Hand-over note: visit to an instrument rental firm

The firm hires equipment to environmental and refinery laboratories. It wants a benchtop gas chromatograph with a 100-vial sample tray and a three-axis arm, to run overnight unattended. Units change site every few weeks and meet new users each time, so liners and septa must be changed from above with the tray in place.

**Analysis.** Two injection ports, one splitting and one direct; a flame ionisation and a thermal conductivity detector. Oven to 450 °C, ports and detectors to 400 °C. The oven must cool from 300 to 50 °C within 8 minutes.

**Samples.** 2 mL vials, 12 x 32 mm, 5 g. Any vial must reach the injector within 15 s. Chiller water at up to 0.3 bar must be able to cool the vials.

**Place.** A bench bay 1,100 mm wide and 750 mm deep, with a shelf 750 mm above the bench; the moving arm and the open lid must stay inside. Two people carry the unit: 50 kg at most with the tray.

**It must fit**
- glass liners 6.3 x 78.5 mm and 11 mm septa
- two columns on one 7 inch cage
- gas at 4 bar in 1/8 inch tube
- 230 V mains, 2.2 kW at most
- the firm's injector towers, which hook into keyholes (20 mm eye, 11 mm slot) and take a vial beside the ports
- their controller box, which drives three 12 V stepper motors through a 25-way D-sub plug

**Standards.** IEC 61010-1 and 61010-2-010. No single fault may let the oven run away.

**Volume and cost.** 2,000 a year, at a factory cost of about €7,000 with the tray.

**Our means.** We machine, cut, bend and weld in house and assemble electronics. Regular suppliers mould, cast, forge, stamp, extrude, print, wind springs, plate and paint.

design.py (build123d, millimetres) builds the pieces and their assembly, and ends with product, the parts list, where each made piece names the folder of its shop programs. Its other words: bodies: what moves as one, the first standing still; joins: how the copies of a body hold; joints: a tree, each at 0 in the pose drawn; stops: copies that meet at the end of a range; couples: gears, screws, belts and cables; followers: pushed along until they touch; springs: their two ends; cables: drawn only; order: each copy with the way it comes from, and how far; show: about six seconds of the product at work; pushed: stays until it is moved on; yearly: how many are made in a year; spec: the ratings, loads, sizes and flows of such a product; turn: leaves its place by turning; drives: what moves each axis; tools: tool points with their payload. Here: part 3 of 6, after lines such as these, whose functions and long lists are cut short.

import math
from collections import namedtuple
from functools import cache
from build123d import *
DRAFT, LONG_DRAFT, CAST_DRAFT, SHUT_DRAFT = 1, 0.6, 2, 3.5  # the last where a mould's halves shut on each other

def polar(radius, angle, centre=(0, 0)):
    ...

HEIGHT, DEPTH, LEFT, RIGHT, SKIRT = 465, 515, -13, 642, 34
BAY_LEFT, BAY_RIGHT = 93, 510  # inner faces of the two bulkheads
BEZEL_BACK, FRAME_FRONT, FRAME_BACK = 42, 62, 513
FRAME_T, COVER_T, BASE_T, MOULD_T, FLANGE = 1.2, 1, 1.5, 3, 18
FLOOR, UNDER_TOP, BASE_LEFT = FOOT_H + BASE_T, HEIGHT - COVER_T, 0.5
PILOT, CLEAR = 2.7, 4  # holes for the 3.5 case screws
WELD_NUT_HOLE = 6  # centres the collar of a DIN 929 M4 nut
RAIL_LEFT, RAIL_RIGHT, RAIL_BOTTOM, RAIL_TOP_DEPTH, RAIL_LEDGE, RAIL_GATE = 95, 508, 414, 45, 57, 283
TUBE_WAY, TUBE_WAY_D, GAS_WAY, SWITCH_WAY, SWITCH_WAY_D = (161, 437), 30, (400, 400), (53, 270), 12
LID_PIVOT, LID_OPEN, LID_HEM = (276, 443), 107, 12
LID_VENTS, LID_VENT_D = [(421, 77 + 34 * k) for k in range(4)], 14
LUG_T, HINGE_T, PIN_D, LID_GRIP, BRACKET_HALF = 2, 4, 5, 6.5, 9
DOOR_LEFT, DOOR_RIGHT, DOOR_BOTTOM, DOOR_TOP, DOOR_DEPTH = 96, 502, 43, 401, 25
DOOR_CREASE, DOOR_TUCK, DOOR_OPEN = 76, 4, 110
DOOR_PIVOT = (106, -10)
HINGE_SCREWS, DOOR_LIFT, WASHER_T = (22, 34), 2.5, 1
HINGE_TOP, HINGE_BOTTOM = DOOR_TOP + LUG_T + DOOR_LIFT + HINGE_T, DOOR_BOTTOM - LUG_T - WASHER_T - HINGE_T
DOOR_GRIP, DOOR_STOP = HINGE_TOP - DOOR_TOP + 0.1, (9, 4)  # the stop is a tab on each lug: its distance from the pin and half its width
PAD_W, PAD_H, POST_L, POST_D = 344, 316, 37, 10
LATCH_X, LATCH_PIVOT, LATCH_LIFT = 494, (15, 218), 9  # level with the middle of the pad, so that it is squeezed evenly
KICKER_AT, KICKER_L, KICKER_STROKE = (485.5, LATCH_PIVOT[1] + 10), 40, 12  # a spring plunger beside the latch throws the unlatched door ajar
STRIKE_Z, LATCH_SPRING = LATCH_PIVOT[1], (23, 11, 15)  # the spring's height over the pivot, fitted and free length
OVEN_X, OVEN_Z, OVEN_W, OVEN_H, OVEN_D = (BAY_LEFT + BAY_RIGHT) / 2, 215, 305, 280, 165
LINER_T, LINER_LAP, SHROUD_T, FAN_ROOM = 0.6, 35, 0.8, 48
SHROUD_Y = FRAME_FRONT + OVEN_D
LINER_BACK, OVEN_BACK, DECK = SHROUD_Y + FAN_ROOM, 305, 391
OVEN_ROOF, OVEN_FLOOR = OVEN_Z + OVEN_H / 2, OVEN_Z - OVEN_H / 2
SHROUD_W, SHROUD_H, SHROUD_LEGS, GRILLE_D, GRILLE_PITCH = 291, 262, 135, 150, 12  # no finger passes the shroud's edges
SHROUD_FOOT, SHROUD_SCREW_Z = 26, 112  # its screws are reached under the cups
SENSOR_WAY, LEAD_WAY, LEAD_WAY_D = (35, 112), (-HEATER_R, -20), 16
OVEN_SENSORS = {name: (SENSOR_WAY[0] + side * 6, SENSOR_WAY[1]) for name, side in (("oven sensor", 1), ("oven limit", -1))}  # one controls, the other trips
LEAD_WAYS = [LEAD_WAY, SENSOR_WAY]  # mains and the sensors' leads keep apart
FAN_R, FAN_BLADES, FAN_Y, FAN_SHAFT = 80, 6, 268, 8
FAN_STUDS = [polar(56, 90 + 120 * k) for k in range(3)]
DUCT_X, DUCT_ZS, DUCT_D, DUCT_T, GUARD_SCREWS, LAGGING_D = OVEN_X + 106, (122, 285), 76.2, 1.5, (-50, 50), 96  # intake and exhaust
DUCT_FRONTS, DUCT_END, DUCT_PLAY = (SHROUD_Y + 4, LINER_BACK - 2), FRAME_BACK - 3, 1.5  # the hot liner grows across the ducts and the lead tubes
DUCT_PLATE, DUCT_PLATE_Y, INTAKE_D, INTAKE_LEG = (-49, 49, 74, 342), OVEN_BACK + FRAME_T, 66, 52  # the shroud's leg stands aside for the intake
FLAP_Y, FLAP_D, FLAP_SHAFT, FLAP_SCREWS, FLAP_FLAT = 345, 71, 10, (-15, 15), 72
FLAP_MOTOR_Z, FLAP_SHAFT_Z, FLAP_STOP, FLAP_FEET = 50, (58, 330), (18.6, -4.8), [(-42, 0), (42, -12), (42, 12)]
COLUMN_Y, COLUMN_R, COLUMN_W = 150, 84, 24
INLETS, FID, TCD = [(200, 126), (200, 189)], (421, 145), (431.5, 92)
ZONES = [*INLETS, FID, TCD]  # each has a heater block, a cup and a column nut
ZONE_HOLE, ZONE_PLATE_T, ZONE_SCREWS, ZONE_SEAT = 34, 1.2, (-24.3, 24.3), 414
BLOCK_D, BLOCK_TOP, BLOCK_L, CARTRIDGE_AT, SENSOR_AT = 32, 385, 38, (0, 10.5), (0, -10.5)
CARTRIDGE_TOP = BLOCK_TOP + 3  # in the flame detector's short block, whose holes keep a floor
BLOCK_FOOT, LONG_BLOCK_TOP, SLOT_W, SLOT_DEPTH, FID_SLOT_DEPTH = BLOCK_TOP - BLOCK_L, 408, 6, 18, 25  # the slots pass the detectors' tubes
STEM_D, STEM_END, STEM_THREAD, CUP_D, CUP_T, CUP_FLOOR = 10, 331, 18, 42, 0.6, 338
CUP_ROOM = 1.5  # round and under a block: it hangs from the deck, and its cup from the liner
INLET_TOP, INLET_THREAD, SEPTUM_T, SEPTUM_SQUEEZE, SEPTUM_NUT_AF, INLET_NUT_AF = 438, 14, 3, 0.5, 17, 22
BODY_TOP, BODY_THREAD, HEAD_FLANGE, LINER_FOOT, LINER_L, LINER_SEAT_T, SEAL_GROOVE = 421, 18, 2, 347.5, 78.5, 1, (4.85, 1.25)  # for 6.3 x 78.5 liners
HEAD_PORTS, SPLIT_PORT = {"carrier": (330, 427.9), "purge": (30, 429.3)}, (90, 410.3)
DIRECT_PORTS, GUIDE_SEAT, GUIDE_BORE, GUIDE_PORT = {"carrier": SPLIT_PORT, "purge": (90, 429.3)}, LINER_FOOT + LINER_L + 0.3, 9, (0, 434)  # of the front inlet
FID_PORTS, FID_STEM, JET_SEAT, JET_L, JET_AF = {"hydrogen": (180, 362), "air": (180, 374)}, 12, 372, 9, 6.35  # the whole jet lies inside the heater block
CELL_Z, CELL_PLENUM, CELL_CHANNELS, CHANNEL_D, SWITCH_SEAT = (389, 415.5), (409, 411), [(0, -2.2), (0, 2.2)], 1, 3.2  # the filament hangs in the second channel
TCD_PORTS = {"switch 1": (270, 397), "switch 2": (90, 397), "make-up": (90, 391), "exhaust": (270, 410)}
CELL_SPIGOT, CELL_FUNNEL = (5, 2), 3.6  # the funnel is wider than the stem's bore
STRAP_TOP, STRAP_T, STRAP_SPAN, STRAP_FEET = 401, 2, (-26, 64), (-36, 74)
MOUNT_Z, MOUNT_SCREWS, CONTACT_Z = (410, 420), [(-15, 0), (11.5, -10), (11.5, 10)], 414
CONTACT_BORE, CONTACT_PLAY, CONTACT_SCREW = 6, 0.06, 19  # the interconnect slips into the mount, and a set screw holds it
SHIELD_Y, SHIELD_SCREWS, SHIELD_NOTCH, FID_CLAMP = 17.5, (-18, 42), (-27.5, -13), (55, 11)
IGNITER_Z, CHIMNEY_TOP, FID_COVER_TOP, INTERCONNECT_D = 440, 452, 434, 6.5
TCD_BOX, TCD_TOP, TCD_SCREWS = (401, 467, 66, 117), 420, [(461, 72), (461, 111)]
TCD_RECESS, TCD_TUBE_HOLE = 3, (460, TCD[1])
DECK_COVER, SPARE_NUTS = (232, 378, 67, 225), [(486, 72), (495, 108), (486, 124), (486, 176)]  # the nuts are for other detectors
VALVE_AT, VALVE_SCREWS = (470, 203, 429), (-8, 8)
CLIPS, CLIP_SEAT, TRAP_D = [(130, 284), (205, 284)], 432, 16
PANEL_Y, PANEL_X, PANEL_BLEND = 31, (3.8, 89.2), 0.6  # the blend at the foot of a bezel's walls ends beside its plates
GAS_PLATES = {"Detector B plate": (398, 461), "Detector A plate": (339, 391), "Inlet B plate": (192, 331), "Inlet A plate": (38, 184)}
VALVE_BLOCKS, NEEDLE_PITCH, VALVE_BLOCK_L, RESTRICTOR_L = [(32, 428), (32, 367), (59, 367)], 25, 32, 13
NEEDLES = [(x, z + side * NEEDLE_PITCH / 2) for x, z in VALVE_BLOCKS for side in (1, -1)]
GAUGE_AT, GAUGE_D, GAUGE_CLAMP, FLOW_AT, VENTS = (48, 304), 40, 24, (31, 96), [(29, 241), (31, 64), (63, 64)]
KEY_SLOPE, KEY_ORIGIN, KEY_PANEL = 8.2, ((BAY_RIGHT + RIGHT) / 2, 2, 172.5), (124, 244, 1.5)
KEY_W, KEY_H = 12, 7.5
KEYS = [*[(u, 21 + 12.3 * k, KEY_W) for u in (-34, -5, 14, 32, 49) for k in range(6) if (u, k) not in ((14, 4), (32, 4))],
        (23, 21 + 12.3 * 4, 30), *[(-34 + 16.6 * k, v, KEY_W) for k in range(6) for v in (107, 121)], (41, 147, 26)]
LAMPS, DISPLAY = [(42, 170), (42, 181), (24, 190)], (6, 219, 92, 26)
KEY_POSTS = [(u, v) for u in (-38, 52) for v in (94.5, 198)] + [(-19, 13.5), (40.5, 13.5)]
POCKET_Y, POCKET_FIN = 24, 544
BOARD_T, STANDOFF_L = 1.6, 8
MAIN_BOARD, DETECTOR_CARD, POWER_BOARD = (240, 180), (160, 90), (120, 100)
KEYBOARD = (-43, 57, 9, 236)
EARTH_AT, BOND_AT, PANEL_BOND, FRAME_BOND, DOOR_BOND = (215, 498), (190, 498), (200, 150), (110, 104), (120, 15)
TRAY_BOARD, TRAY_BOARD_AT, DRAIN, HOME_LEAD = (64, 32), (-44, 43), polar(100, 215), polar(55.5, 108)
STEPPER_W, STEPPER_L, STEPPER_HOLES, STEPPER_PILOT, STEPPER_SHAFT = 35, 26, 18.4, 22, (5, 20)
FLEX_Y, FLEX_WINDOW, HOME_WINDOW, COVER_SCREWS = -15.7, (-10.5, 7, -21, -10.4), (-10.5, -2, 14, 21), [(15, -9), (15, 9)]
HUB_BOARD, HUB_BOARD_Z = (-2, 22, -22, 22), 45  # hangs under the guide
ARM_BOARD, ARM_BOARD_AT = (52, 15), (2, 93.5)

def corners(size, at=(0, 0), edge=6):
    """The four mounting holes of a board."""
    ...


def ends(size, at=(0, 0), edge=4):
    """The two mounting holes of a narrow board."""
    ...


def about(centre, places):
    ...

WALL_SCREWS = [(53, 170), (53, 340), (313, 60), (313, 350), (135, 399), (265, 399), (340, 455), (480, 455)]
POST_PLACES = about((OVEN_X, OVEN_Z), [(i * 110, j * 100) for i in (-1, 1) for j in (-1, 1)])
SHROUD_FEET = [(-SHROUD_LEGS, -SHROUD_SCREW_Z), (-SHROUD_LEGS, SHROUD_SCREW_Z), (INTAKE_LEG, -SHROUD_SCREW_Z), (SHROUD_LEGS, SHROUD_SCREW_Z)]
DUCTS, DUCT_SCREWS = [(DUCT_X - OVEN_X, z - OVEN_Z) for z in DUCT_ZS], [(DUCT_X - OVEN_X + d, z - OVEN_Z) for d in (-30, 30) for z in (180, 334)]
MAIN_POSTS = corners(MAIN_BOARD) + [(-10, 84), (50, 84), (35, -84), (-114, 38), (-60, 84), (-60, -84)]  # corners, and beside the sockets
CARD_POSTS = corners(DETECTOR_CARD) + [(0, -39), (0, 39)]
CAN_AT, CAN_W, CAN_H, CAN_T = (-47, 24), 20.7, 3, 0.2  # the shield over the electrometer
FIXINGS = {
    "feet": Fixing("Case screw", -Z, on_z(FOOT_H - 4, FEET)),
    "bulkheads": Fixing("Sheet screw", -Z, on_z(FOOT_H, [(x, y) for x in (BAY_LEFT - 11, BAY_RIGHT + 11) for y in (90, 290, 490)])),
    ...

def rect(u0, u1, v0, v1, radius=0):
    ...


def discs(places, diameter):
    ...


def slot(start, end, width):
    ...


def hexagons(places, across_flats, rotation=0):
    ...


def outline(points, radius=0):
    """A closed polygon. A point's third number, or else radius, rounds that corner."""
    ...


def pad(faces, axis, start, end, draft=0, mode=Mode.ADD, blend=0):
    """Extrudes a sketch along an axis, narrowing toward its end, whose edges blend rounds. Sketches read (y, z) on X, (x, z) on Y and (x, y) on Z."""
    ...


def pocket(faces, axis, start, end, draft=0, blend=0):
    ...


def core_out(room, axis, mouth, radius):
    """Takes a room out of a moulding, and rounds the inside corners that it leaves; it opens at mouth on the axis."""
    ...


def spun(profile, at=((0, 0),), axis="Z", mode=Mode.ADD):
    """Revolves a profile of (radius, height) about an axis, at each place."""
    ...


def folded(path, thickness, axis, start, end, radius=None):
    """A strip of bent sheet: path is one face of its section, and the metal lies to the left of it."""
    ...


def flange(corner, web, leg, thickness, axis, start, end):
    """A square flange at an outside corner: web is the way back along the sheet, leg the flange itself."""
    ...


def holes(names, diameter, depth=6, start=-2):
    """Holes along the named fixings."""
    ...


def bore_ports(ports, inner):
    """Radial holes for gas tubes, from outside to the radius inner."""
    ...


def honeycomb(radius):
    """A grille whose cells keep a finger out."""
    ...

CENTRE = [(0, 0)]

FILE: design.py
def angle_bracket(reach, nose, eye=2 * PIN_D):
    """An angle whose arm ends in a reamed eye; nose is half the outline there, from the pin. The foot lies on z = 0 and runs along +x."""
    half = [(BRACKET_HALF, 2 * HINGE_T), *[(u, reach + v, *r) for u, v, *r in nose]]
    with BuildPart() as part:
        flange((0, 0), (0, 1), (HINGE_SCREWS[1] + 7, 0), HINGE_T, "Y", -BRACKET_HALF, BRACKET_HALF)
        pad(outline(half + [(-p[0], *p[1:]) for p in half[::-1]]) + discs([(0, reach)], eye), "X", 0, HINGE_T)
        pocket(discs([(0, reach)], PIN_D), "X", 0, HINGE_T)
        pocket(discs([(d, 0) for d in HINGE_SCREWS], CLEAR), "Z", 0, HINGE_T)
    return part.part


def make_lid_bracket():
    return angle_bracket(LID_PIVOT[1] - DECK, [(BRACKET_HALF, 7, 7)])


def hinge_pin(grip):
    """Slips in by hand, and a clip keeps it there."""
    r, end = PIN_D / 2 - 0.03, -grip - 2
    with BuildPart() as part:
        spun([(0, end), (r - 0.4, end), (r, end + 0.4), (r, -grip - 0.66), (1.6, -grip - 0.66), (1.6, -grip), (r, -grip), (r, 0), (4.5, 0), (4.5, 0.8), (3.5, 1.6), (0, 1.6)])
    return part.part


def make_lid_pin():
    return hinge_pin(LID_GRIP)


# ---- Door

def make_hinge_pin():
    return hinge_pin(DOOR_GRIP)


def make_hinge_bracket():  # the lug's tab swings round the nose, and meets a shoulder when the door is wide open
    (away, half), angle = DOOR_STOP, 90 - DOOR_OPEN
    r, side = away - 1.5, polar(half, angle - 90)
    outer, inner = polar((BRACKET_HALF - side[0]) / math.cos(math.radians(angle)), angle, side), polar(math.sqrt(r**2 - half**2) - 1, angle, side)
    return angle_bracket(FRAME_FRONT - FRAME_T - DOOR_PIVOT[1], [outer, inner], 2 * r)


def make_door_lug():
    away, half = DOOR_STOP
    with BuildPart() as part:
        pad(outline([(-8, LUG_T + 0.5 - away, 3.5), (8, LUG_T + 0.5 - away, 3.5), (8, 33, 2), (-8, 33, 2)]), "Z", 0, LUG_T)
        flange((-away - LUG_T, 0), (1, 0), (0, 9), LUG_T, "X", -half, half)
        pocket(discs(CENTRE, PIN_D + 0.2), "Z", 0, LUG_T)
    return part.part


def make_door_skin():
    t = COVER_T
    with BuildPart() as part:
        folded([(DOOR_DEPTH, DOOR_TOP), (0, DOOR_TOP), (0, DOOR_CREASE), (DOOR_TUCK, DOOR_BOTTOM), (DOOR_DEPTH, DOOR_BOTTOM)], t, "X", DOOR_LEFT + 2 * t, DOOR_RIGHT - 2 * t)
        for x, out in ((DOOR_LEFT, 1), (DOOR_RIGHT, -1)):
            flange((x, 0), (out, 0), (0, DOOR_DEPTH), t, "Z", DOOR_CREASE + 3, DOOR_TOP - 3)
        pocket(discs([LATCH_PIVOT], 4), "X", DOOR_RIGHT - t, DOOR_RIGHT)
        pocket(discs([DOOR_BOND], 4), "Z", DOOR_BOTTOM, DOOR_BOTTOM + t)
        pocket(rect(LATCH_X - 2, LATCH_X + 4, 10, DOOR_DEPTH + 1), "Z", DOOR_BOTTOM, DOOR_BOTTOM + t)  # for the latch's tail
    return part.part


def make_door_pan():
    t, back = LINER_T, COVER_T + POST_L + LINER_T
    with BuildPart() as part:
        pad(rect(2 * t - PAD_W / 2, PAD_W / 2 - 2 * t, 2 * t - PAD_H / 2, PAD_H / 2 - 2 * t), "Y", back - t, back)
        for side in (-1, 1):
            flange((side * PAD_W / 2, back), (-side, 0), (0, 6 - back), t, "Z", 3 - PAD_H / 2, PAD_H / 2 - 3)
            flange((back, side * PAD_H / 2), (0, -side), (6 - back, 0), t, "X", 3 - PAD_W / 2, PAD_W / 2 - 3)
        pocket(discs(about((-OVEN_X, -OVEN_Z), POST_PLACES), 4.5), "Y", back - t, back)
    return part.part


def make_pad_retainer():
    with BuildPart() as part:
        spun([(2.25, 0), (4.5, 0), (4.5, 6.5), (11, 6.5), (11, 7.5), (10.5, 8), (2.25, 8)])
    return part.part


def make_latch():  # hook, release tail and spring finger about the pivot
    nose, drop, spring = 35, STRIKE_Z - LATCH_PIVOT[1], LATCH_SPRING[0]
    seat, tail = COVER_T + LATCH_SPRING[1] - LATCH_PIVOT[0], DOOR_BOTTOM - 11 - LATCH_PIVOT[1]
    with BuildPart() as part:
        pad(outline([(-3, tail, 2), (4, tail, 2), (7, -14), (10, drop + LUG_T), (nose - 4, drop + LUG_T), (nose - 4, drop), (nose - 2.5, drop), (nose + 5, drop + 8.5), (nose + 5, drop + 12, 1), (6, drop + 12, 3),
                     (4, spring + 5, 1), (seat, spring + 5), (seat, spring + 1.6), (seat - 6.5, spring + 1.6), (seat - 6.5, spring - 1.6), (seat, spring - 1.6), (seat, 10), (-7, 4, 3), (-7, -6, 3), (-3, -14)]), "X", 0, LUG_T)
        pocket(discs(CENTRE, 4.2), "X", 0, LUG_T)
    return part.part


def make_latch_stud():
    collar = DOOR_RIGHT - LATCH_X - LUG_T
    groove = collar + LUG_T + 0.15
    with BuildPart() as part:
        spun([(0, 0), (1.7, 0), (1.9, 0.2), (1.9, COVER_T), (4, COVER_T), (4, collar), (2, collar), (2, groove), (1.6, groove), (1.6, groove + 0.65), (2, groove + 0.65), (2, groove + 1.7), (1.7, groove + 2), (0, groove + 2)])
    return part.part


def make_latch_spring():
    with BuildPart() as part:
        spun([(2.3, 0), (3, 0), (3, LATCH_SPRING[1]), (2.3, LATCH_SPRING[1])])
    return part.part


def make_strike():
    face = FRAME_FRONT - FRAME_T
    with BuildPart() as part:
        flange((face, STRIKE_Z + LUG_T), (0, -1), (-19, 0), LUG_T, "X", LATCH_X - 8, LATCH_X + 10)
        pad(rect(LATCH_X - 8, LATCH_X + 10, STRIKE_Z - 31, STRIKE_Z - 4), "Y", face - LUG_T, face)
        pocket(rect(LATCH_X - 3, LATCH_X + 6, LATCH_PIVOT[0] + 30.7, LATCH_PIVOT[0] + 38.5), "Z", STRIKE_Z, STRIKE_Z + LUG_T)
        holes("strike", CLEAR)
    return part.part


# ---- Oven

def heat_break(away, count):
    """A row of slots round the oven's mouth, which keeps its heat from the frame."""
    w, h = OVEN_W / 2 + away, OVEN_H / 2 + away
    spans = lambda half: [(half * (2 * k / count - 1) + 4, half * (2 * (k + 1) / count - 1) - 4) for k in range(count)]
    runs = [((a, side * h), (b, side * h)) for side in (-1, 1) for a, b in spans(w)] + [((side * w, a), (side * w, b)) for side in (-1, 1) for a, b in spans(h)]
    return [face for run_ in runs for face in slot(*about((OVEN_X, OVEN_Z), run_), 2)]


def make_oven_front():
    t, face = FRAME_T, FRAME_FRONT - FRAME_T
    with BuildPart() as part:
        pad(rect(BAY_LEFT + 2 * t, BAY_RIGHT - 2 * t, FLOOR + 2, RAIL_BOTTOM - 2 * t), "Y", face, FRAME_FRONT)
        for start, end in ((HINGE_BOTTOM, 88), (130, DECK - 36)):
            flange((BAY_LEFT, FRAME_FRONT), (1, 0), (0, -16), t, "Z", start, end)
        for start, end in ((130, SWITCH_WAY[1] - 10), (SWITCH_WAY[1] + 10, DECK - 36)):
            flange((BAY_RIGHT, FRAME_FRONT), (-1, 0), (0, -16), t, "Z", start, end)
        for start, end in ((BAY_LEFT + 30, RAIL_GATE - 7), (RAIL_GATE + 7, BAY_RIGHT - 6)):  # the gap clears the rail's gate mark
            flange((FRAME_FRONT, RAIL_BOTTOM), (0, -1), (-17, 0), t, "X", start, end)
        pocket(rect(OVEN_X - OVEN_W / 2, OVEN_X + OVEN_W / 2, OVEN_FLOOR, OVEN_ROOF, 2) + heat_break(6, 4) + heat_break(12, 5), "Y", face, FRAME_FRONT)
        pocket(discs([KICKER_AT], 10.3) + discs([FRAME_BOND], 4), "Y", face, FRAME_FRONT)
        holes(["left wall", "right wall", "hinge corner", "hinges", "strike", "door switch", "rail"], PILOT)
        holes("oven sill", CLEAR)
    return part.part


def make_liner():
    w, h = OVEN_W / 2 + LINER_T, OVEN_H / 2
    with BuildPart() as part:
        folded([(-w, h - LINER_LAP), (-w, -h - LINER_T), (w, -h - LINER_T), (w, h - LINER_LAP)], LINER_T, "Y", FRAME_FRONT, LINER_BACK + 10)
    return part.part


def make_liner_roof():
    left, right = OVEN_X - OVEN_W / 2, OVEN_X + OVEN_W / 2
    with BuildPart() as part:
        folded([(right, OVEN_ROOF - LINER_LAP - 9), (right, OVEN_ROOF), (left, OVEN_ROOF), (left, OVEN_ROOF - LINER_LAP - 9)], LINER_T, "Y", FRAME_FRONT, LINER_BACK)
        pocket(discs(ZONES, BLOCK_D + 2 * CUP_ROOM), "Z", OVEN_ROOF - LINER_T, OVEN_ROOF)
        holes("hanger", WELD_NUT_HOLE)
    return part.part


def rear_holes(play, lead_play=0):
    """For the fan's shaft, the two ducts and the leads of heater and sensors."""
    return discs(CENTRE, 14) + discs(DUCTS, DUCT_D + 2 * play) + discs(LEAD_WAYS, LEAD_WAY_D + 2 * lead_play)


def make_liner_back():
    t, w, h = LINER_T, OVEN_W / 2, OVEN_H / 2
    with BuildPart() as part:
        folded([(w, LINER_BACK + 10), (w, LINER_BACK), (-w, LINER_BACK), (-w, LINER_BACK + 10)][::-1], t, "Z", 1 - h, h)
        pocket(rear_holes(DUCT_PLAY, lead_play=DUCT_PLAY), "Y", LINER_BACK, LINER_BACK + t)
        holes("shroud", WELD_NUT_HOLE)
    return part.part


def make_oven_back():
    w = (BAY_RIGHT - BAY_LEFT) / 2
    with BuildPart() as part:
        folded([(-w, OVEN_BACK + 16), (-w, OVEN_BACK), (w, OVEN_BACK), (w, OVEN_BACK + 16)], FRAME_T, "Z", FLOOR + 0.5 - OVEN_Z, DECK - FRAME_T - OVEN_Z)
        pocket(rear_holes(2 * DUCT_PLAY) + discs(FAN_STUDS, 4) + discs(DUCT_SCREWS, PILOT), "Y", OVEN_BACK, OVEN_BACK + FRAME_T)
        pocket(discs(about((0, -OVEN_Z), WALL_SCREWS[2:4]), PILOT), "X", -w, w)
    return part.part


def make_deck():
    with BuildPart() as part:
        folded([(BAY_LEFT, DECK + 15), (BAY_LEFT, DECK - FRAME_T), (BAY_RIGHT, DECK - FRAME_T), (BAY_RIGHT, DECK + 15)], FRAME_T, "Y", FRAME_FRONT, OVEN_BACK + FRAME_T)
        pocket(discs(ZONES, ZONE_HOLE), "Z", DECK - FRAME_T, DECK)
        holes(["left wall", "right wall", "zones", "deck cover", "clips", "valve bracket", "lid brackets"], PILOT)
        holes("post feet", 4.5)
        holes("deck nuts", 5.4)
        holes("tcd nuts", 4.2)
    return part.part

def make_shroud():
    t, w, h = SHROUD_T, SHROUD_W / 2, SHROUD_H / 2
    with BuildPart() as part:
        pad(rect(-w, w, 2 * t - h, h - 2 * t), "Y", SHROUD_Y, SHROUD_Y + t)
        leg = [(LINER_BACK, h - SHROUD_FOOT), (LINER_BACK, h), (SHROUD_Y, h), (SHROUD_Y, h - 10)]
        for x, z in SHROUD_FEET:
            folded(leg if z > 0 else [(u, -v) for u, v in leg[::-1]], t, "X", x - 8, x + 8)
        pocket(honeycomb(GRILLE_D / 2) + discs(OVEN_SENSORS.values(), 3.3) + discs(SHROUD_FEET, 10) + discs(DUCTS[:1], INTAKE_D), "Y", SHROUD_Y, SHROUD_Y + t)
        holes(["shroud", "heater"], 4.5)
    return part.part


def make_baffle():  # turns the fan's swirl into pressure at the exhaust
    with BuildPart() as part:
        folded([(LINER_BACK - 24, 0), (LINER_BACK, 0), (LINER_BACK, 12)], SHROUD_T, "X", FAN_R + 6, OVEN_W / 2 - 2.5)
    return part.part


def make_fan():  # radial paddles
    t = SHROUD_T
    with BuildPart() as blade:
        pad(rect(0, FAN_R, -5, 9), "Z", 0, t)
        flange((9 + 2 * t, 0), (-1, 0), (0, 18), t, "X", 44, FAN_R)
    with BuildPart() as part:
        pad(discs(CENTRE, 52), "Z", 0, t)
        with PolarLocations(0, FAN_BLADES):
            add(blade.part)
        pocket(discs(CENTRE, 14.1), "Z", 0, t)
    return part.part


def make_fan_hub():
    r = FAN_SHAFT / 2 + 0.02
    with BuildPart() as part:
        spun([(r + 0.4, -2), (6.7, -2), (7, -1.7), (7, SHROUD_T), (10, SHROUD_T), (10, 13.5), (9.5, 14), (r, 14), (r, -1.6)])
        pocket(discs([(0, 8)], 4), "X", 0, 11)
    return part.part


def duct(front):
    """The flap shaft runs in the duct's own wall."""
    r = DUCT_D / 2
    with BuildPart() as part:
        spun([(r - DUCT_T, front), (r, front), (r, DUCT_END), (r - DUCT_T, DUCT_END)], axis="Y")
        pocket(discs([(0, FLAP_Y)], FLAP_SHAFT + 0.3), "Z", -DUCT_D, DUCT_D)
    return part.part


def make_intake_duct():  # crosses the fan's discharge room, and opens through the shroud on its suction side
    return duct(DUCT_FRONTS[0])


def make_duct():  # the exhaust, from the fan's discharge room
    return duct(DUCT_FRONTS[1])


def make_duct_plate():  # holds both ducts to the cold frame; they are welded in with a mandrel through their shaft holes
    with BuildPart() as part:
        pad(rect(*DUCT_PLATE, 4), "Y", 0, FRAME_T)
        pocket(discs([(0, z) for z in DUCT_ZS], DUCT_D + 0.2) + discs(about((OVEN_X - DUCT_X, OVEN_Z), DUCT_SCREWS), CLEAR), "Y", 0, FRAME_T)
    return part.part


def make_flap():
    with BuildPart() as part:
        pad(discs(CENTRE, FLAP_D), "Y", 0, SHROUD_T)
        pocket(discs([(0, z) for z in FLAP_SCREWS], 3.4), "Y", 0, SHROUD_T)
    return part.part


def flap_shaft_blank():
    (bottom, top), r, socket = FLAP_SHAFT_Z, FLAP_SHAFT / 2, STEPPER_SHAFT[0] / 2 + 0.025
    with BuildPart() as part:
        spun([(0, bottom + 15.5), (socket, bottom + 14), (socket, bottom), (r, bottom), (r, top), (0, top)])
    return part.part


def make_flap_shaft():  # its flats lay the flaps on its axis, so that they keep 1.1 from the duct at every angle
    r = FLAP_SHAFT / 2
    with BuildPart() as part:
        add(flap_shaft_blank())
        pocket([face for z in DUCT_ZS for face in rect(-SHROUD_T / 2, r, z - FLAP_FLAT / 2, z + FLAP_FLAT / 2)], "X", -r, r)
        pocket(discs([(0, z + d) for z in DUCT_ZS for d in FLAP_SCREWS], 3), "Y", -r, r)
        pocket(discs([(0, FLAP_SHAFT_Z[0] + 7)], 3), "X", 0, r)
    return part.part


def make_flap_bracket():
    t = BASE_T
    with BuildPart() as part:
        folded([(-50, FLOOR), (-30, FLOOR), (-30, FLAP_MOTOR_Z), (30, FLAP_MOTOR_Z), (30, FLOOR), (50, FLOOR)], t, "Y", -25, 25)
        pocket(discs(CENTRE, STEPPER_PILOT + 0.3) + discs([(0, -STEPPER_HOLES), (0, STEPPER_HOLES)], 3.4) + discs([FLAP_STOP], 4), "Z", FLAP_MOTOR_Z, FLAP_MOTOR_Z + t)
        pocket(discs(FLAP_FEET, 5.5), "Z", FLOOR, FLOOR + t)  # wide, so that the motor can be set in line with the shaft
    return part.part


def make_column_hanger():
    t, top, front, half = COVER_T, OVEN_ROOF - LINER_T, COLUMN_Y - COLUMN_W / 2 - 3, 6
    seat, back = OVEN_Z + math.sqrt(COLUMN_R**2 - half**2), COLUMN_Y + COLUMN_W / 2 + 2
    with BuildPart() as part:
        folded([(COLUMN_Y + 47, top), (back, top), (back, seat), (front, seat), (front, seat + 9)], t, "X", OVEN_X - half, OVEN_X + half)
        holes("hanger", 4.5)
    return part.part


# ---- Inlets and detectors

def stem(top):
    """The lower end that every inlet and detector shares; its heater block and column nut go on here."""
    r = STEM_D / 2
    return [(1.5, STEM_END + 0.8), (2.3, STEM_END), (r - 0.7, STEM_END), (r, STEM_END + 0.7), (r, top)]


def make_heater_block():
    with BuildPart() as part:
        pad(discs(CENTRE, BLOCK_D), "Z", -BLOCK_L, 0)
        pocket(discs(CENTRE, FID_STEM + 0.2), "Z", -BLOCK_L, 0)
        pocket(rect(-BLOCK_D, 0, -SLOT_W / 2, SLOT_W / 2), "Z", -FID_SLOT_DEPTH, 0)
        pocket(discs([CARTRIDGE_AT], 6.35) + discs([SENSOR_AT], 3.2), "Z", CARTRIDGE_TOP - BLOCK_TOP - BLOCK_L, 0)
    return part.part


def make_long_block():  # heats an inlet up to where the needle ends, or the whole conductivity cell
    length = LONG_BLOCK_TOP - BLOCK_FOOT
    with BuildPart() as part:
        pad(discs(CENTRE, BLOCK_D), "Z", -length, 0)
        pocket(discs(CENTRE, STEM_D + 0.2), "Z", -length, 0)
        pocket(discs([CARTRIDGE_AT], 6.35) + discs([SENSOR_AT], 3.2), "Z", -BLOCK_L, 0)
        pocket(rect(-BLOCK_D, BLOCK_D, -SLOT_W / 2, SLOT_W / 2), "Z", -SLOT_DEPTH, 0)
    return part.part


def make_insulation_cup():  # hangs from the oven's roof, and touches neither block nor stem
    r, t, height = CUP_D / 2, CUP_T, OVEN_ROOF - LINER_T - CUP_FLOOR
    with BuildPart() as part:
        spun([(STEM_D / 2 + 2, 0), (r, 0, 3), (r, height), (r - t, height), (r - t, t, 3 - t), (STEM_D / 2 + 2, t)])
    return part.part


def make_zone_plate():
    """A bridge over the heater block. Only four thin struts lead heat down to the deck, and plugged leads leave by its open sides."""
    t, leg, top, foot = ZONE_PLATE_T, BLOCK_D / 2 + 2, ZONE_SEAT - DECK - ZONE_PLATE_T, ZONE_SCREWS[1] + 4.1
    with BuildPart() as part:
        folded([(-foot, 0), (-leg, 0), (-leg, top), (leg, top), (leg, 0), (foot, 0)], t, "Y", -14, 14)
        pocket(rect(-10, 10, 5.5, top - 4.3, 2), "X", -leg - t, leg + t)
        pocket(discs(CENTRE, 14.2) + discs([(d, 0) for d in ZONE_SCREWS], CLEAR), "Z", 0, top + t)
    return part.part


def make_direct_body():
    """The front inlet has no split. Carrier gas rises round the liner and goes down inside it; the column's end is sealed in the liner's taper, so that
    no vapour gets behind it. Both tubes stay on the body, and the liner is drawn out from above once the septum and the needle guide are off."""
    r, collar = INLET_THREAD / 2, ZONE_SEAT + HEAD_FLANGE
    with BuildPart() as part:
        spun([*stem(LONG_BLOCK_TOP), (r, LONG_BLOCK_TOP), (r, ZONE_SEAT), (BODY_THREAD / 2, ZONE_SEAT), (BODY_THREAD / 2, collar), (r, collar), (r, INLET_TOP - 0.7), (r - 0.7, INLET_TOP),
              (GUIDE_BORE / 2, INLET_TOP), (GUIDE_BORE / 2, GUIDE_SEAT), (3.5, GUIDE_SEAT), (3.5, LINER_FOOT), (1.5, LINER_FOOT)])
        bore_ports(DIRECT_PORTS.values(), 0)
    return part.part


def needle_way():
    """The bore under a septum, from the needle hole down."""
    return [(0.75, INLET_TOP), (0.75, INLET_TOP - 2), (2, INLET_TOP - 2.75)]


def make_needle_guide():  # keeps the liner down and bears the septum; the purge flow leaves by its cross hole
    r, land = GUIDE_BORE / 2 - 0.05, GUIDE_SEAT + 1.5
    with BuildPart() as part:
        spun([(2, GUIDE_SEAT), (r, GUIDE_SEAT), (r, land), (4, land), (4, INLET_TOP), *needle_way()])
        bore_ports([GUIDE_PORT], 0)
    return part.part


def make_inlet_body():
    r, (groove, deep), floor = BODY_THREAD / 2, SEAL_GROOVE, LINER_FOOT - LINER_SEAT_T
    with BuildPart() as part:
        spun([*stem(LONG_BLOCK_TOP), (7, LONG_BLOCK_TOP), (7, ZONE_SEAT), (r, ZONE_SEAT), (r, BODY_TOP - 0.7), (r - 0.7, BODY_TOP),
              (groove, BODY_TOP), (groove, BODY_TOP - deep), (3.5, BODY_TOP - deep), (3.5, floor), (1.5, floor)])
        bore_ports([SPLIT_PORT], 0)
    return part.part


def make_liner_seat():  # the column comes up through the slot, and the split flow leaves along it
    with BuildPart() as part:
        pad(discs(CENTRE, 6.8), "Z", 0, LINER_SEAT_T)
        pocket(slot((0, 0), (0, 5), 1.6), "Z", 0, LINER_SEAT_T)
    return part.part


def make_inlet_head():
    """Keeps the liner down, presses its seal, and carries the septum on a floor with a needle hole. With it off, the liner stands 5 out of the body.
    Its tubes loop over the tray bracket, so that head and nut lift out through the bracket's hole with the tray in place."""
    r, shoulder, liner_top = INLET_THREAD / 2, BODY_TOP + HEAD_FLANGE, LINER_FOOT + LINER_L
    with BuildPart() as part:
        spun([(3.5, BODY_TOP), (8, BODY_TOP), (8, shoulder), (r, shoulder), (r, INLET_TOP - 0.7), (r - 0.7, INLET_TOP), *needle_way(), (2, liner_top + 0.9), (3.5, liner_top)])
        bore_ports(HEAD_PORTS.values(), 0)
    return part.part


def hex_turned(across_flats, profile):
    """A piece turned from hexagon bar: what the profile leaves of the bar."""
    heights = [z for r, z in profile]
    with BuildPart() as part:
        spun(profile)
        pad(hexagons(CENTRE, across_flats), "Z", min(heights), max(heights), mode=Mode.INTERSECT)
    return part.part


def make_inlet_nut():
    r, bore, corner = BODY_THREAD / 2, INLET_THREAD / 2 + 0.2, 13
    return hex_turned(INLET_NUT_AF, [(r, -6), (10.8, -6), (corner, -5), (corner, 2.8), (10.8, 3.8), (bore, 3.8), (bore, HEAD_FLANGE), (r - 0.5, HEAD_FLANGE), (r - 0.5, 0.2), (r, 0.2)])


def make_septum_nut():  # for 11 mm septa
    r, floor, corner = INLET_THREAD / 2, SEPTUM_T - SEPTUM_SQUEEZE, 10
    return hex_turned(SEPTUM_NUT_AF, [(r, -7), (8.3, -7), (corner, -6), (corner, 3.5), (6.5, 6.5), (6.5, 8), (1, 8), (1, floor), (r - 0.5, floor), (r - 0.5, 1), (r, 1)])


def make_tcd_stem():
    top, socket, depth = CELL_Z[0], CELL_SPIGOT[0] / 2, CELL_SPIGOT[1]
    with BuildPart() as part:
        spun([*stem(top), (socket, top), (socket, top - depth), (1.5, top - depth)])
    return part.part


def tcd_blank():
    (bottom, top), (floor, _), r, cross = CELL_Z, CELL_PLENUM, CHANNEL_D / 2, TCD_PORTS["switch 1"][1]
    spigot, end, mouth = CELL_SPIGOT[0] / 2 - 0.05, bottom - CELL_SPIGOT[1], CELL_FUNNEL / 2
    with BuildPart() as part:
        spun([(r, end + (mouth - r) / math.tan(math.radians(30))), (mouth, end), (spigot, end), (spigot, bottom), (STEM_D / 2, bottom), (STEM_D / 2, LONG_BLOCK_TOP), (7, LONG_BLOCK_TOP), (7, ZONE_SEAT), (9, ZONE_SEAT), (9, top),
              (3, top), (3, floor), (0, floor), (0, cross + 0.3), (r, cross)])
    return part.part


def make_tcd_cell():
    """Two channels of 10 microlitres. Five times a second the solenoid changes the side on which reference gas comes in,
    and so steers the column's gas over the filament or round it. A funnel leads the column in, past the make-up port,
    so that this gas sweeps its end and no sample gets back into the stem."""
    cross = TCD_PORTS["switch 1"][1]
    with BuildPart() as part:
        add(tcd_blank())
        pocket(discs(CELL_CHANNELS, CHANNEL_D), "Z", CELL_PLENUM[0], cross)
        pocket(discs([(0, cross)], CHANNEL_D), "Y", -STEM_D, STEM_D)
        bore_ports([TCD_PORTS["switch 1"], TCD_PORTS["switch 2"]], SWITCH_SEAT)
        bore_ports([TCD_PORTS["make-up"], TCD_PORTS["exhaust"]], 0)
    return part.part


def tcd_ways():  # through the cover's wall, for tubes and leads
    left, right, front, _ = TCD_BOX
    with BuildPart() as part:
        pad(rect(right - 5, right + 2, TCD[1] - 7.4, TCD[1] + 7.4) + rect(left - 2, left + 5, front + 4.6, front + 17.4), "Z", DECK, DECK + 14, SHUT_DRAFT)
    return part.part


def make_tcd_cover():
    (left, right, front, back), t, seat = TCD_BOX, 1.6, TCD_TOP - TCD_RECESS
    corners_ = lambda reach, radius: [face for x, y in TCD_SCREWS for side in [math.copysign(1, y - TCD[1])] for face in rect(x - reach, right + 9, y - side * reach, y + side * 15, radius)]
    with BuildPart() as part:
        pad(rect(left, right, front, back, 4), "Z", DECK, TCD_TOP, DRAFT)
        fillet(part.faces().sort_by(Axis.Z)[-1].edges(), 1.5)
        hollow = pad(rect(left + t, right - t, front + t, back - t, 2.4), "Z", DECK, TCD_TOP - 2, DRAFT, Mode.PRIVATE)
        hollow = (hollow - pad(corners_(3.6 + t, 3 + t), "Z", TCD_TOP, seat - 2, CAST_DRAFT, Mode.PRIVATE, 1)).solid()
        add(hollow.fillet(1, hollow.faces().sort_by(Axis.Z)[-1].edges()), mode=Mode.SUBTRACT)
        pocket(corners_(3.6, 3), "Z", TCD_TOP, seat, CAST_DRAFT, 0.5)  # for the screws' heads
        add(tcd_ways(), mode=Mode.SUBTRACT)
        pocket(discs([LID_VENTS[0]], 12) + discs([TCD_TUBE_HOLE], 5), "Z", TCD_TOP, TCD_TOP - 2, CAST_DRAFT)
        pocket(discs([(LID_VENTS[0][0], 106)], 12), "Z", TCD_TOP, TCD_TOP - 0.6, CAST_DRAFT)  # knock-out for a second vent
        holes("tcd cover", 3.4, 2, 0)
    return part.part


def make_fid_base():  # the jet stands at the foot of a well that passes a nut driver; hydrogen comes in under it and air beside it
    under, top, r, seat, shoulder = STRAP_TOP - STRAP_T, MOUNT_Z[0] - 4, FID_STEM / 2, JET_SEAT, STEM_END + STEM_THREAD + 2
    with BuildPart() as part:
        spun([*stem(shoulder), (r, shoulder), (r, BLOCK_TOP), (7, BLOCK_TOP), (7, under - 4), (9.6, under - 4), (9.6, under), (8, under), (8, top - 0.7), (7.3, top), (5, top),
              (5, seat), (2.7, seat), (2.7, seat - 2), (2.5, seat - 2), (2.5, seat - 7), (2.1, seat - 7), (2.1, seat - 12), (1.5, seat - 12.4)])
        bore_ports(FID_PORTS.values(), 0)
    return part.part


def make_jet():  # for a 1/4 inch nut driver; 0.46 bore, drilled 0.45
    return hex_turned(JET_AF, [(0.75, -5.05), (1.7, -6), (2, -6), (2.5, -5.5), (2.5, 0), (3.1, 0), (3.8, 0.4), (3.8, 4), (1.2, 7), (1.2, JET_L), (0.225, JET_L), (0.225, 7.3), (0.75, 7)])


def make_spanner_nut():
    with BuildPart() as part:
        pad(hexagons(CENTRE, 19), "Z", 0, 3.5)
        pocket(discs(CENTRE, 16), "Z", 0, 3.5)
    return part.part


def make_thermal_strap():
    (left, right), t, (first, last) = STRAP_SPAN, STRAP_T, STRAP_FEET
    with BuildPart() as part:
        folded([(first - 6, DECK), (left, DECK), (left, STRAP_TOP - t), (right, STRAP_TOP - t), (right, DECK), (last + 6, DECK)], t, "Y", -17, 17)
        pocket(discs(CENTRE, 16.3) + discs([*MOUNT_SCREWS, FID_CLAMP], WELD_NUT_HOLE), "Z", STRAP_TOP - t, STRAP_TOP)
        pocket(discs([(x, 0) for x in STRAP_FEET], 4.5), "Z", DECK, DECK + t)
    return part.part


def make_side_shield():
    first, last = SHIELD_SCREWS
    with BuildPart() as part:
        flange((0, 0), (0, 1), (10, 0), COVER_T, "X", (first - last) / 2 - 6, (last - first) / 2 + 6)
        pad(rect((first - last) / 2 - 6, (last - first) / 2 + 6, 3, STRAP_TOP - DECK), "Y", 0, COVER_T)
        pocket(discs([(side * (last - first) / 2, 6) for side in (-1, 1)], 4.5), "Z", 0, COVER_T)
        pocket(rect(*SHIELD_NOTCH, 3.8, 14, 1.5), "Y", 0, COVER_T)  # for the heater's leads and two gas tubes
    return part.part


def make_collector_mount():
    height = MOUNT_Z[1] - MOUNT_Z[0]
    with BuildPart() as part:
        pad(outline([(-19, -14, 13.5), (24, -14, 2), (24, 14, 2), (-19, 14, 13.5)]), "Z", 0, height)
        pocket(discs(CENTRE, 18.2) + discs(MOUNT_SCREWS, 4.5), "Z", 0, height)
        pocket(discs([(0, CONTACT_Z - MOUNT_Z[0])], CONTACT_BORE), "X", 0, 24)
        pocket(discs([(CONTACT_SCREW, CONTACT_Z - MOUNT_Z[0])], 3), "Y", 0, 14)
    return part.part


def make_collector_housing():
    seat = MOUNT_Z[0]
    with BuildPart() as part:
        spun([(4, seat - 8), (4.6, seat - 8), (4.9, seat - 7.7), (4.9, seat - 3), (10.5, seat - 3), (10.5, seat), (9, seat), (9, seat + 19.3), (8.3, seat + 20), (7, seat + 20), (7, seat + 7), (4, seat + 7)])
        pocket(discs([(0, CONTACT_Z)], 4), "X", 0, 10)
    return part.part


def make_ring_nut():  # knurled
    with BuildPart() as part:
        spun([(9, 0), (10.8, 0), (10.8, 3), (9, 3)])
    return part.part


def make_insulator():
    with BuildPart() as part:
        spun([(3.05, 0), (6.6, 0), (6.9, 0.3), (6.9, 3), (3.05, 3)])
    return part.part


def make_collector():  # reaches down to just over the jet
    foot = JET_SEAT + JET_L + 1 - MOUNT_Z[1]
    with BuildPart() as part:
        spun([(2, foot), (3, foot), (3, 0), (6, 0), (6, 2), (3, 2), (3, 10), (2, 10)])
    return part.part


def make_igniter_housing():
    with BuildPart() as part:
        spun([(4, 0), (6.6, 0), (6.9, 0.3), (6.9, 5.4), (8.2, 5.4), (8.2, 7), (6, 7), (6, 19), (4, 19)])
        pocket(discs([(0, IGNITER_Z - MOUNT_Z[1] - 5)], 4), "X", 0, 7)
    return part.part


def make_top_nut():  # knurled
    with BuildPart() as part:
        spun([(9, 0), (10.6, 0), (11, 0.4), (11, 9.1), (10.6, 9.5), (6.2, 9.5), (6.2, 8), (8.5, 8), (8.5, 6), (9, 6)])
    return part.part


def make_chimney():
    with BuildPart() as part:
        spun([(3, -1.5), (3.7, -1.5), (3.95, -1.2), (3.95, 0), (5.5, 0), (5.5, 7.5), (5, 8), (3, 8)])
    return part.part


def make_interconnect():  # with its set screw slack it slides back through the bulkhead, and the collector lifts off the jet
    length, r = BAY_RIGHT + 12 - FID[0] - 12, (CONTACT_BORE - CONTACT_PLAY) / 2
    with BuildPart() as part:
        spun([(2, 0), (r - 0.4, 0), (r, 0.5), (r, 12), (INTERCONNECT_D / 2, 12), (INTERCONNECT_D / 2, length), (2, length)])
    return part.part


def make_interconnect_clamp():  # cradles the tube, which slides on it
    (x, y), under = FID_CLAMP, CONTACT_Z - INTERCONNECT_D / 2 - COVER_T
    with BuildPart() as part:
        folded([(-4.8, under + 6), (-4.8, under), (4.8, under), (4.8, STRAP_TOP), (y + 6, STRAP_TOP)], COVER_T, "X", x - 6, x + 6)
        pocket(discs([FID_CLAMP], 4.5), "Z", STRAP_TOP, STRAP_TOP + COVER_T)
    return part.part


def interconnect_way():  # through the FID cover's wall
    with BuildPart() as part:
        pad(rect(42, 48, -5.6, 5.6), "Z", STRAP_TOP, CONTACT_Z + 9, SHUT_DRAFT)
    return part.part


def make_fid_cover():
    t, top = 1.5, FID_COVER_TOP
    plan = lambda less: outline([(-22 + less, -17 + less, 16.5 - less), (46 - less, -17 + less, 3.5 - less), (46 - less, 17 - less, 3.5 - less), (-22 + less, 17 - less, 16.5 - less)])
    with BuildPart() as part:
        pad(plan(0), "Z", STRAP_TOP, top, DRAFT)
        fillet(part.faces().sort_by(Axis.Z)[-1].edges(), 1.5)
        spun([(0, top - 1), (13.6, top - 1), (13.3, top + 2.5, 1.5), (8.6, top + 3), (8.1, CHIMNEY_TOP - 1), (0, CHIMNEY_TOP - 1)])
        pad(rect(2, 26, -6.5, 6.5, 2), "Z", top - 1, IGNITER_Z + 5.5, CAST_DRAFT, blend=1.2)
        pad(discs([polar(9.3, 55)], 4.6), "Z", top + 1, IGNITER_Z + 7, CAST_DRAFT, blend=0.8)  # pip beside the chimney
        pocket(plan(t), "Z", STRAP_TOP, top - t, DRAFT, blend=0.8)
        spun([(0, top - 2), (11.9, top - 2), (11.7, top + 1), (6.9, top + 1.4), (6.4, CHIMNEY_TOP), (0, CHIMNEY_TOP)], mode=Mode.SUBTRACT)
        pocket(rect(2, 26 - t, t - 6.5, 6.5 - t, 1.5), "Z", top - 2, IGNITER_Z + 4, CAST_DRAFT, blend=0.6)
        add(interconnect_way(), mode=Mode.SUBTRACT)
    return part.part


def make_deck_cover():
    with BuildPart() as part:
        pad(rect(*DECK_COVER, 3), "Z", DECK, DECK + COVER_T)
        holes("deck cover", CLEAR)
    return part.part


def fork(seat, width, horns):
    with BuildPart() as part:
        flange((0, 0), (0, 1), (18, 0), BASE_T, "Y", -14, 14)
        pad(outline([(-14, 4), (14, 4), (14, seat + horns, 2.5), (-14, seat + horns, 2.5)]), "X", 0, BASE_T)
        pocket(slot((0, seat), (0, seat + 20), width), "X", 0, BASE_T)
        pocket(discs([(11, 0)], CLEAR), "Z", 0, BASE_T)
    return part.part


def make_fork_clip():
    return fork(CLIP_SEAT - DECK, TRAP_D, 12)


def make_tube_clip():
    return fork(32, 9, 15)


def make_valve_bracket():
    x, y, z = VALVE_AT
    with BuildPart() as part:
        flange((y + 14, DECK), (0, 1), (23, 0), BASE_T, "X", x - 16, x + 19)
        pad(rect(x - 16, x + 19, DECK + 4, z + 14), "Y", y + 14, y + 14 + BASE_T)
        holes("valve bracket", CLEAR)
        holes("solenoid", 3.4)
    return part.part


# ---- Gas panel and keypad

def gas_holes(more=0):
    return discs(NEEDLES, 6.5 + more) + discs([GAUGE_AT], GAUGE_D + 0.4 + more) + discs([FLOW_AT, *VENTS], 10.3 + more)


def make_gas_bezel():
    t, spans = MOULD_T, sorted(GAS_PLATES.values())
    with BuildPart() as part:
        pad(rect(0, BAY_LEFT, SKIRT, HEIGHT, 3), "Y", BEZEL_BACK, 0, LONG_DRAFT)
        pocket(rect(t - 0.2, BAY_LEFT - t + 0.2, SKIRT + t - 0.2, HEIGHT - t + 0.2, 1), "Y", 0, PANEL_Y, LONG_DRAFT, blend=PANEL_BLEND)
        pocket(rect(t, BAY_LEFT - t, SKIRT + t, HEIGHT - t, 2), "Y", BEZEL_BACK, PANEL_Y + t, DRAFT, blend=t / 2)
        pad([f for a, b in zip(spans, spans[1:]) for f in rect(2, BAY_LEFT - 2, a[1] + 0.4, b[0] - 0.4)], "Y", PANEL_Y, PANEL_Y - 1.3, DRAFT)
        pad([f for x, y, z in FIXINGS["gas bezel"].points for f in discs([(x, z)], 7.5)], "Y", PANEL_Y + t, BEZEL_BACK, DRAFT)
        pocket(gas_holes(), "Y", PANEL_Y, PANEL_Y + t)
        spun([(0, PANEL_Y), (3.4, PANEL_Y), (1.7, PANEL_Y + 1.7), (1.7, PANEL_Y + t), (0, PANEL_Y + t)], VALVE_BLOCKS, "Y", Mode.SUBTRACT)
        holes("gas bezel", PILOT, 10.8, 0)
    return part.part


def gas_plate(name):
    with BuildPart() as part:
        pad(rect(*PANEL_X, *GAS_PLATES[name], 1), "Y", PANEL_Y - COVER_T, PANEL_Y)
        pocket(gas_holes(0.6), "Y", PANEL_Y - COVER_T, PANEL_Y)
    return part.part


def make_detector_b_plate():
    return gas_plate("Detector B plate")


def make_detector_a_plate():
    return gas_plate("Detector A plate")


def make_inlet_b_plate():
    return gas_plate("Inlet B plate")


def make_inlet_a_plate():
    return gas_plate("Inlet A plate")


def make_gauge_clamp():
    half = GAUGE_D / 2 + 2
    with BuildPart() as part:
        folded([(MOULD_T, half), (GAUGE_CLAMP, half), (GAUGE_CLAMP, -half), (MOULD_T, -half)], BASE_T, "X", -9, 9)
        pocket(discs(CENTRE, 10.3), "Y", GAUGE_CLAMP, GAUGE_CLAMP + BASE_T)
    return part.part


def make_valve_block():  # two on-off seats; gas comes in by a brazed tube at the side, and leaves by a restrictor at the back
    places, end = [(0, -NEEDLE_PITCH / 2), (0, NEEDLE_PITCH / 2)], VALVE_BLOCK_L
    with BuildPart() as part:
        pad(rect(-8, 8, -20, 20), "Y", 0, end)
        spun([(0, 0), (3.8, 0), (3.8, 4), (3, 4), (3, 15), (2.75, 15), (2.75, 19), (0.8, 19), (0.8, end - 8), (2.1, end - 8), (2.1, end - 6), (2.5, end - 6), (2.5, end), (0, end)], places, "Y", Mode.SUBTRACT)
        spun([(0, 0), (1.5, 0), (1.5, 7), (1.25, 7), (1.25, 9), (0, 9.75)], CENTRE, "Y", Mode.SUBTRACT)
        pocket(discs([(17, z) for x, z in places], 1.6), "X", -8, 0)
    return part.part


def make_needle():  # z = 0 at the block's face, shut; the end is knurled for its knob
    with BuildPart() as part:
        spun([(0, -19.8), (0.4, -19.8), (1.6, -17.4), (1.6, -14), (2.5, -14), (3, -13.5), (3, -2.2), (3.7, -2.2), (3.7, -1), (3, -1), (3, 15.5), (2.5, 16), (0, 16)])
    return part.part


def make_knob():
    with BuildPart() as part:
        spun([(3.3, 0), (5.7, 0), (5.3, 14, 1.2), (0, 14), (0, 11), (2.96, 11), (2.96, 5.5), (3.1, 5)])
        pocket(discs([polar(6.2, 30 * k) for k in range(12)], 1.8), "Z", 14, 3, DRAFT)
    return part.part


def bulkhead_way():  # through the keypad bezel's wall
    with BuildPart() as part:
        pad(rect(BAY_RIGHT - 2, BAY_RIGHT + 5.3, SKIRT - 2, HEIGHT - 1.9), "Y", FRAME_FRONT, BEZEL_BACK, SHUT_DRAFT)
    return part.part


def make_keypad_bezel():
    t, (middle, foot_y, foot_z) = MOULD_T, KEY_ORIGIN
    slope = lambda z, behind: foot_y + KEY_PANEL[2] / math.cos(math.radians(KEY_SLOPE)) + behind + (z - foot_z) * math.tan(math.radians(KEY_SLOPE))
    brow = foot_z + KEY_PANEL[1] - 1
    face = [(-1, HEIGHT - 1.5), (slope(brow, 0), brow, t / 2), (slope(foot_z - 0.5, 0), foot_z - 0.5, 0.7), (-1, foot_z - 0.65)]
    rear = [(FRAME_FRONT, HEIGHT - t + 0.2), (4.8, HEIGHT - t - 0.4, 1.6), (slope(brow + 1.5, t), brow + 1.5, t), (slope(foot_z, t), foot_z - 0.2, 1.6), (POCKET_Y + t, foot_z - 0.7, t),
            (POCKET_Y + t, SKIRT + t + 0.2, 1.6), (FRAME_FRONT, SKIRT + t - 0.2)]
    between = lambda less, start, end: pad(rect(BAY_RIGHT + less, RIGHT - less, 0, HEIGHT + t), "Y", start, end, LONG_DRAFT, Mode.PRIVATE)
    bosses = [(x, z) for x, y, z in FIXINGS["keypad bezel"].points]
    with BuildPart() as part:
        pad(rect(BAY_RIGHT, RIGHT, SKIRT, HEIGHT, 3), "Y", FRAME_FRONT, 0, LONG_DRAFT)
        core_out(between(t, 0, FRAME_FRONT) & pad(outline(face), "X", BAY_RIGHT, RIGHT, mode=Mode.PRIVATE), "Y", 0, PANEL_BLEND)
        fin = pad(rect(POCKET_FIN - 1.4, POCKET_FIN + 1.4, SKIRT + 2, foot_z - 2), "Y", POCKET_Y, 12, DRAFT, Mode.PRIVATE)
        core_out(pad(rect(BAY_RIGHT + t, RIGHT - t, SKIRT + t, foot_z - 3.3, 1), "Y", 0, POCKET_Y, LONG_DRAFT, Mode.PRIVATE) - fin, "Y", 0, PANEL_BLEND)
        pocket(rect(BAY_RIGHT + t, RIGHT - t, foot_z - 5, foot_z + 1), "Y", 0, 0.5, LONG_DRAFT)
        core_out(between(t - 0.2, FRAME_FRONT, 0) & pad(outline(rear), "X", BAY_RIGHT, RIGHT, mode=Mode.PRIVATE), "Y", FRAME_FRONT, t / 2)
        pad(discs(bosses[:2], 7), "Y", POCKET_Y + 1, BEZEL_BACK, DRAFT)
        add(pad(discs(bosses[2:], 7), "Y", 12, BEZEL_BACK, LONG_DRAFT, Mode.PRIVATE) & pad(outline(rear), "X", BAY_RIGHT, RIGHT, mode=Mode.PRIVATE))
        pocket(rect(middle + KEYBOARD[0] - 2, middle + KEYBOARD[1] + 1.5, foot_z + 5, brow - 6, 2), "Y", 45, 0, LONG_DRAFT)  # the keyboard passes
        add(bulkhead_way(), mode=Mode.SUBTRACT)
        pocket(discs(bosses[:2], PILOT + 0.1), "Y", BEZEL_BACK, POCKET_Y + t, LONG_DRAFT)
        pocket(discs(bosses[2:], PILOT + 0.1), "Y", BEZEL_BACK, 23.5, LONG_DRAFT)
    return part.part


def make_pocket_plate():
    with BuildPart() as part:
        pad(rect(POCKET_FIN + 2, RIGHT - 4, SKIRT + 4, KEY_ORIGIN[2] - 4.5, 1), "Y", POCKET_Y - COVER_T, POCKET_Y)
    return part.part


def make_pocket_strip():
    with BuildPart() as part:
        pad(rect(BAY_RIGHT + 4, POCKET_FIN - 2, SKIRT + 4, KEY_ORIGIN[2] - 4.5, 1), "Y", POCKET_Y - COVER_T, POCKET_Y)
    return part.part


def key_tops(more=0):
    return [face for u, v, width in KEYS for face in rect(u - width / 2 - more, u + width / 2 + more, v - KEY_H / 2 - more, v + KEY_H / 2 + more)]


def display_window(more=0):
    u, v, width, height = DISPLAY
    return rect(u - width / 2 - more, u + width / 2 + more, v - height / 2 - more, v + height / 2 + more, 1)


def make_key_panel():
    width, height, t = KEY_PANEL
    with BuildPart() as part:
        pad(rect(-width / 2, width / 2, 0.3, height - 1.5, 1), "Z", -t, 0)
        pocket(key_tops(0.4) + display_window(0.3) + discs(LAMPS, 3) + discs(KEY_POSTS, 4.2), "Z", -t, 0)
    return part.part


def make_key_mat():
    web, (left, right, low, high) = -KEY_PANEL[2], KEYBOARD
    with BuildPart() as part:
        pad(rect(left, right, low, 156, 2), "Z", web, -STANDOFF_L)
        pocket(rect(left + 1.5, right - 1.5, low + 1.5, 154.5, 1), "Z", web - 1, -STANDOFF_L)
        pad(key_tops(), "Z", web, 1.8, 2)
        pad(discs([key[:2] for key in KEYS], 3), "Z", web - 1, 2.6 - STANDOFF_L)  # press the switches
        pocket(discs(KEY_POSTS, 4.4), "Z", web, -STANDOFF_L)
    return part.part


# ---- Boards, bare

def board(left, right, low, high, mounts):
    with BuildPart() as part:
        pad(rect(left, right, low, high), "Z", 0, BOARD_T)
        pocket(discs(mounts, 3.2), "Z", 0, BOARD_T)
    return part.part


def centred(size):
    return -size[0] / 2, size[0] / 2, -size[1] / 2, size[1] / 2


def make_main_board():
    return board(*centred(MAIN_BOARD), MAIN_POSTS)

def make_shield_can():
    with BuildPart() as part:
        pad(rect(*centred((CAN_W, CAN_W))), "Z", 0, CAN_H)
        pocket(rect(*centred((CAN_W - 2 * CAN_T, CAN_W - 2 * CAN_T))), "Z", 0, CAN_H - CAN_T)
    return part.part


def make_detector_card():
    return board(*centred(DETECTOR_CARD), CARD_POSTS)


def make_power_board():
    return board(*centred(POWER_BOARD), corners(POWER_BOARD))


def make_keyboard():
    return board(*KEYBOARD, KEY_POSTS)


def make_tray_board():
    return board(*centred(TRAY_BOARD), ends(TRAY_BOARD))


def make_hub_board():
    return board(*HUB_BOARD, COVER_SCREWS)


def make_arm_board():
    return board(*centred(ARM_BOARD), ends(ARM_BOARD))


# ---- Bought parts, modelled simply

@cache
def screw(d, length, head_d, head_h, point=0.0, socket=False):
    """A pan-head screw with a cross recess, or a socket screw; tapping screws have a point."""
    r = d / 2
    tip = [(0, -length), (0.1 * d, -length), (r, point - length)] if point else [(0, -length), (0.77 * r, -length), (r, 0.12 * d - length)]
    crown = [(head_d / 2, head_h, 0.3)] if socket else [(head_d / 2, 0.45 * head_h), (0.31 * head_d, head_h)]
    with BuildPart() as part:
        spun([*tip, (r, 0), (head_d / 2, 0), *crown, (0, head_h)])
        for recess in [hexagons(CENTRE, 0.75 * d)] if socket else [rect(-r, r, -0.1 * d, 0.1 * d), rect(-0.1 * d, 0.1 * d, -r, r)]:
            pocket(recess, "Z", head_h, 0.45 * head_h)
    return part.part


@cache
def ring(bore, outside, start, end):
    with BuildPart() as part:
        pad(discs(CENTRE, outside), "Z", start, end)
        if bore:
            pocket(discs(CENTRE, bore), "Z", start, end)
    return part.part
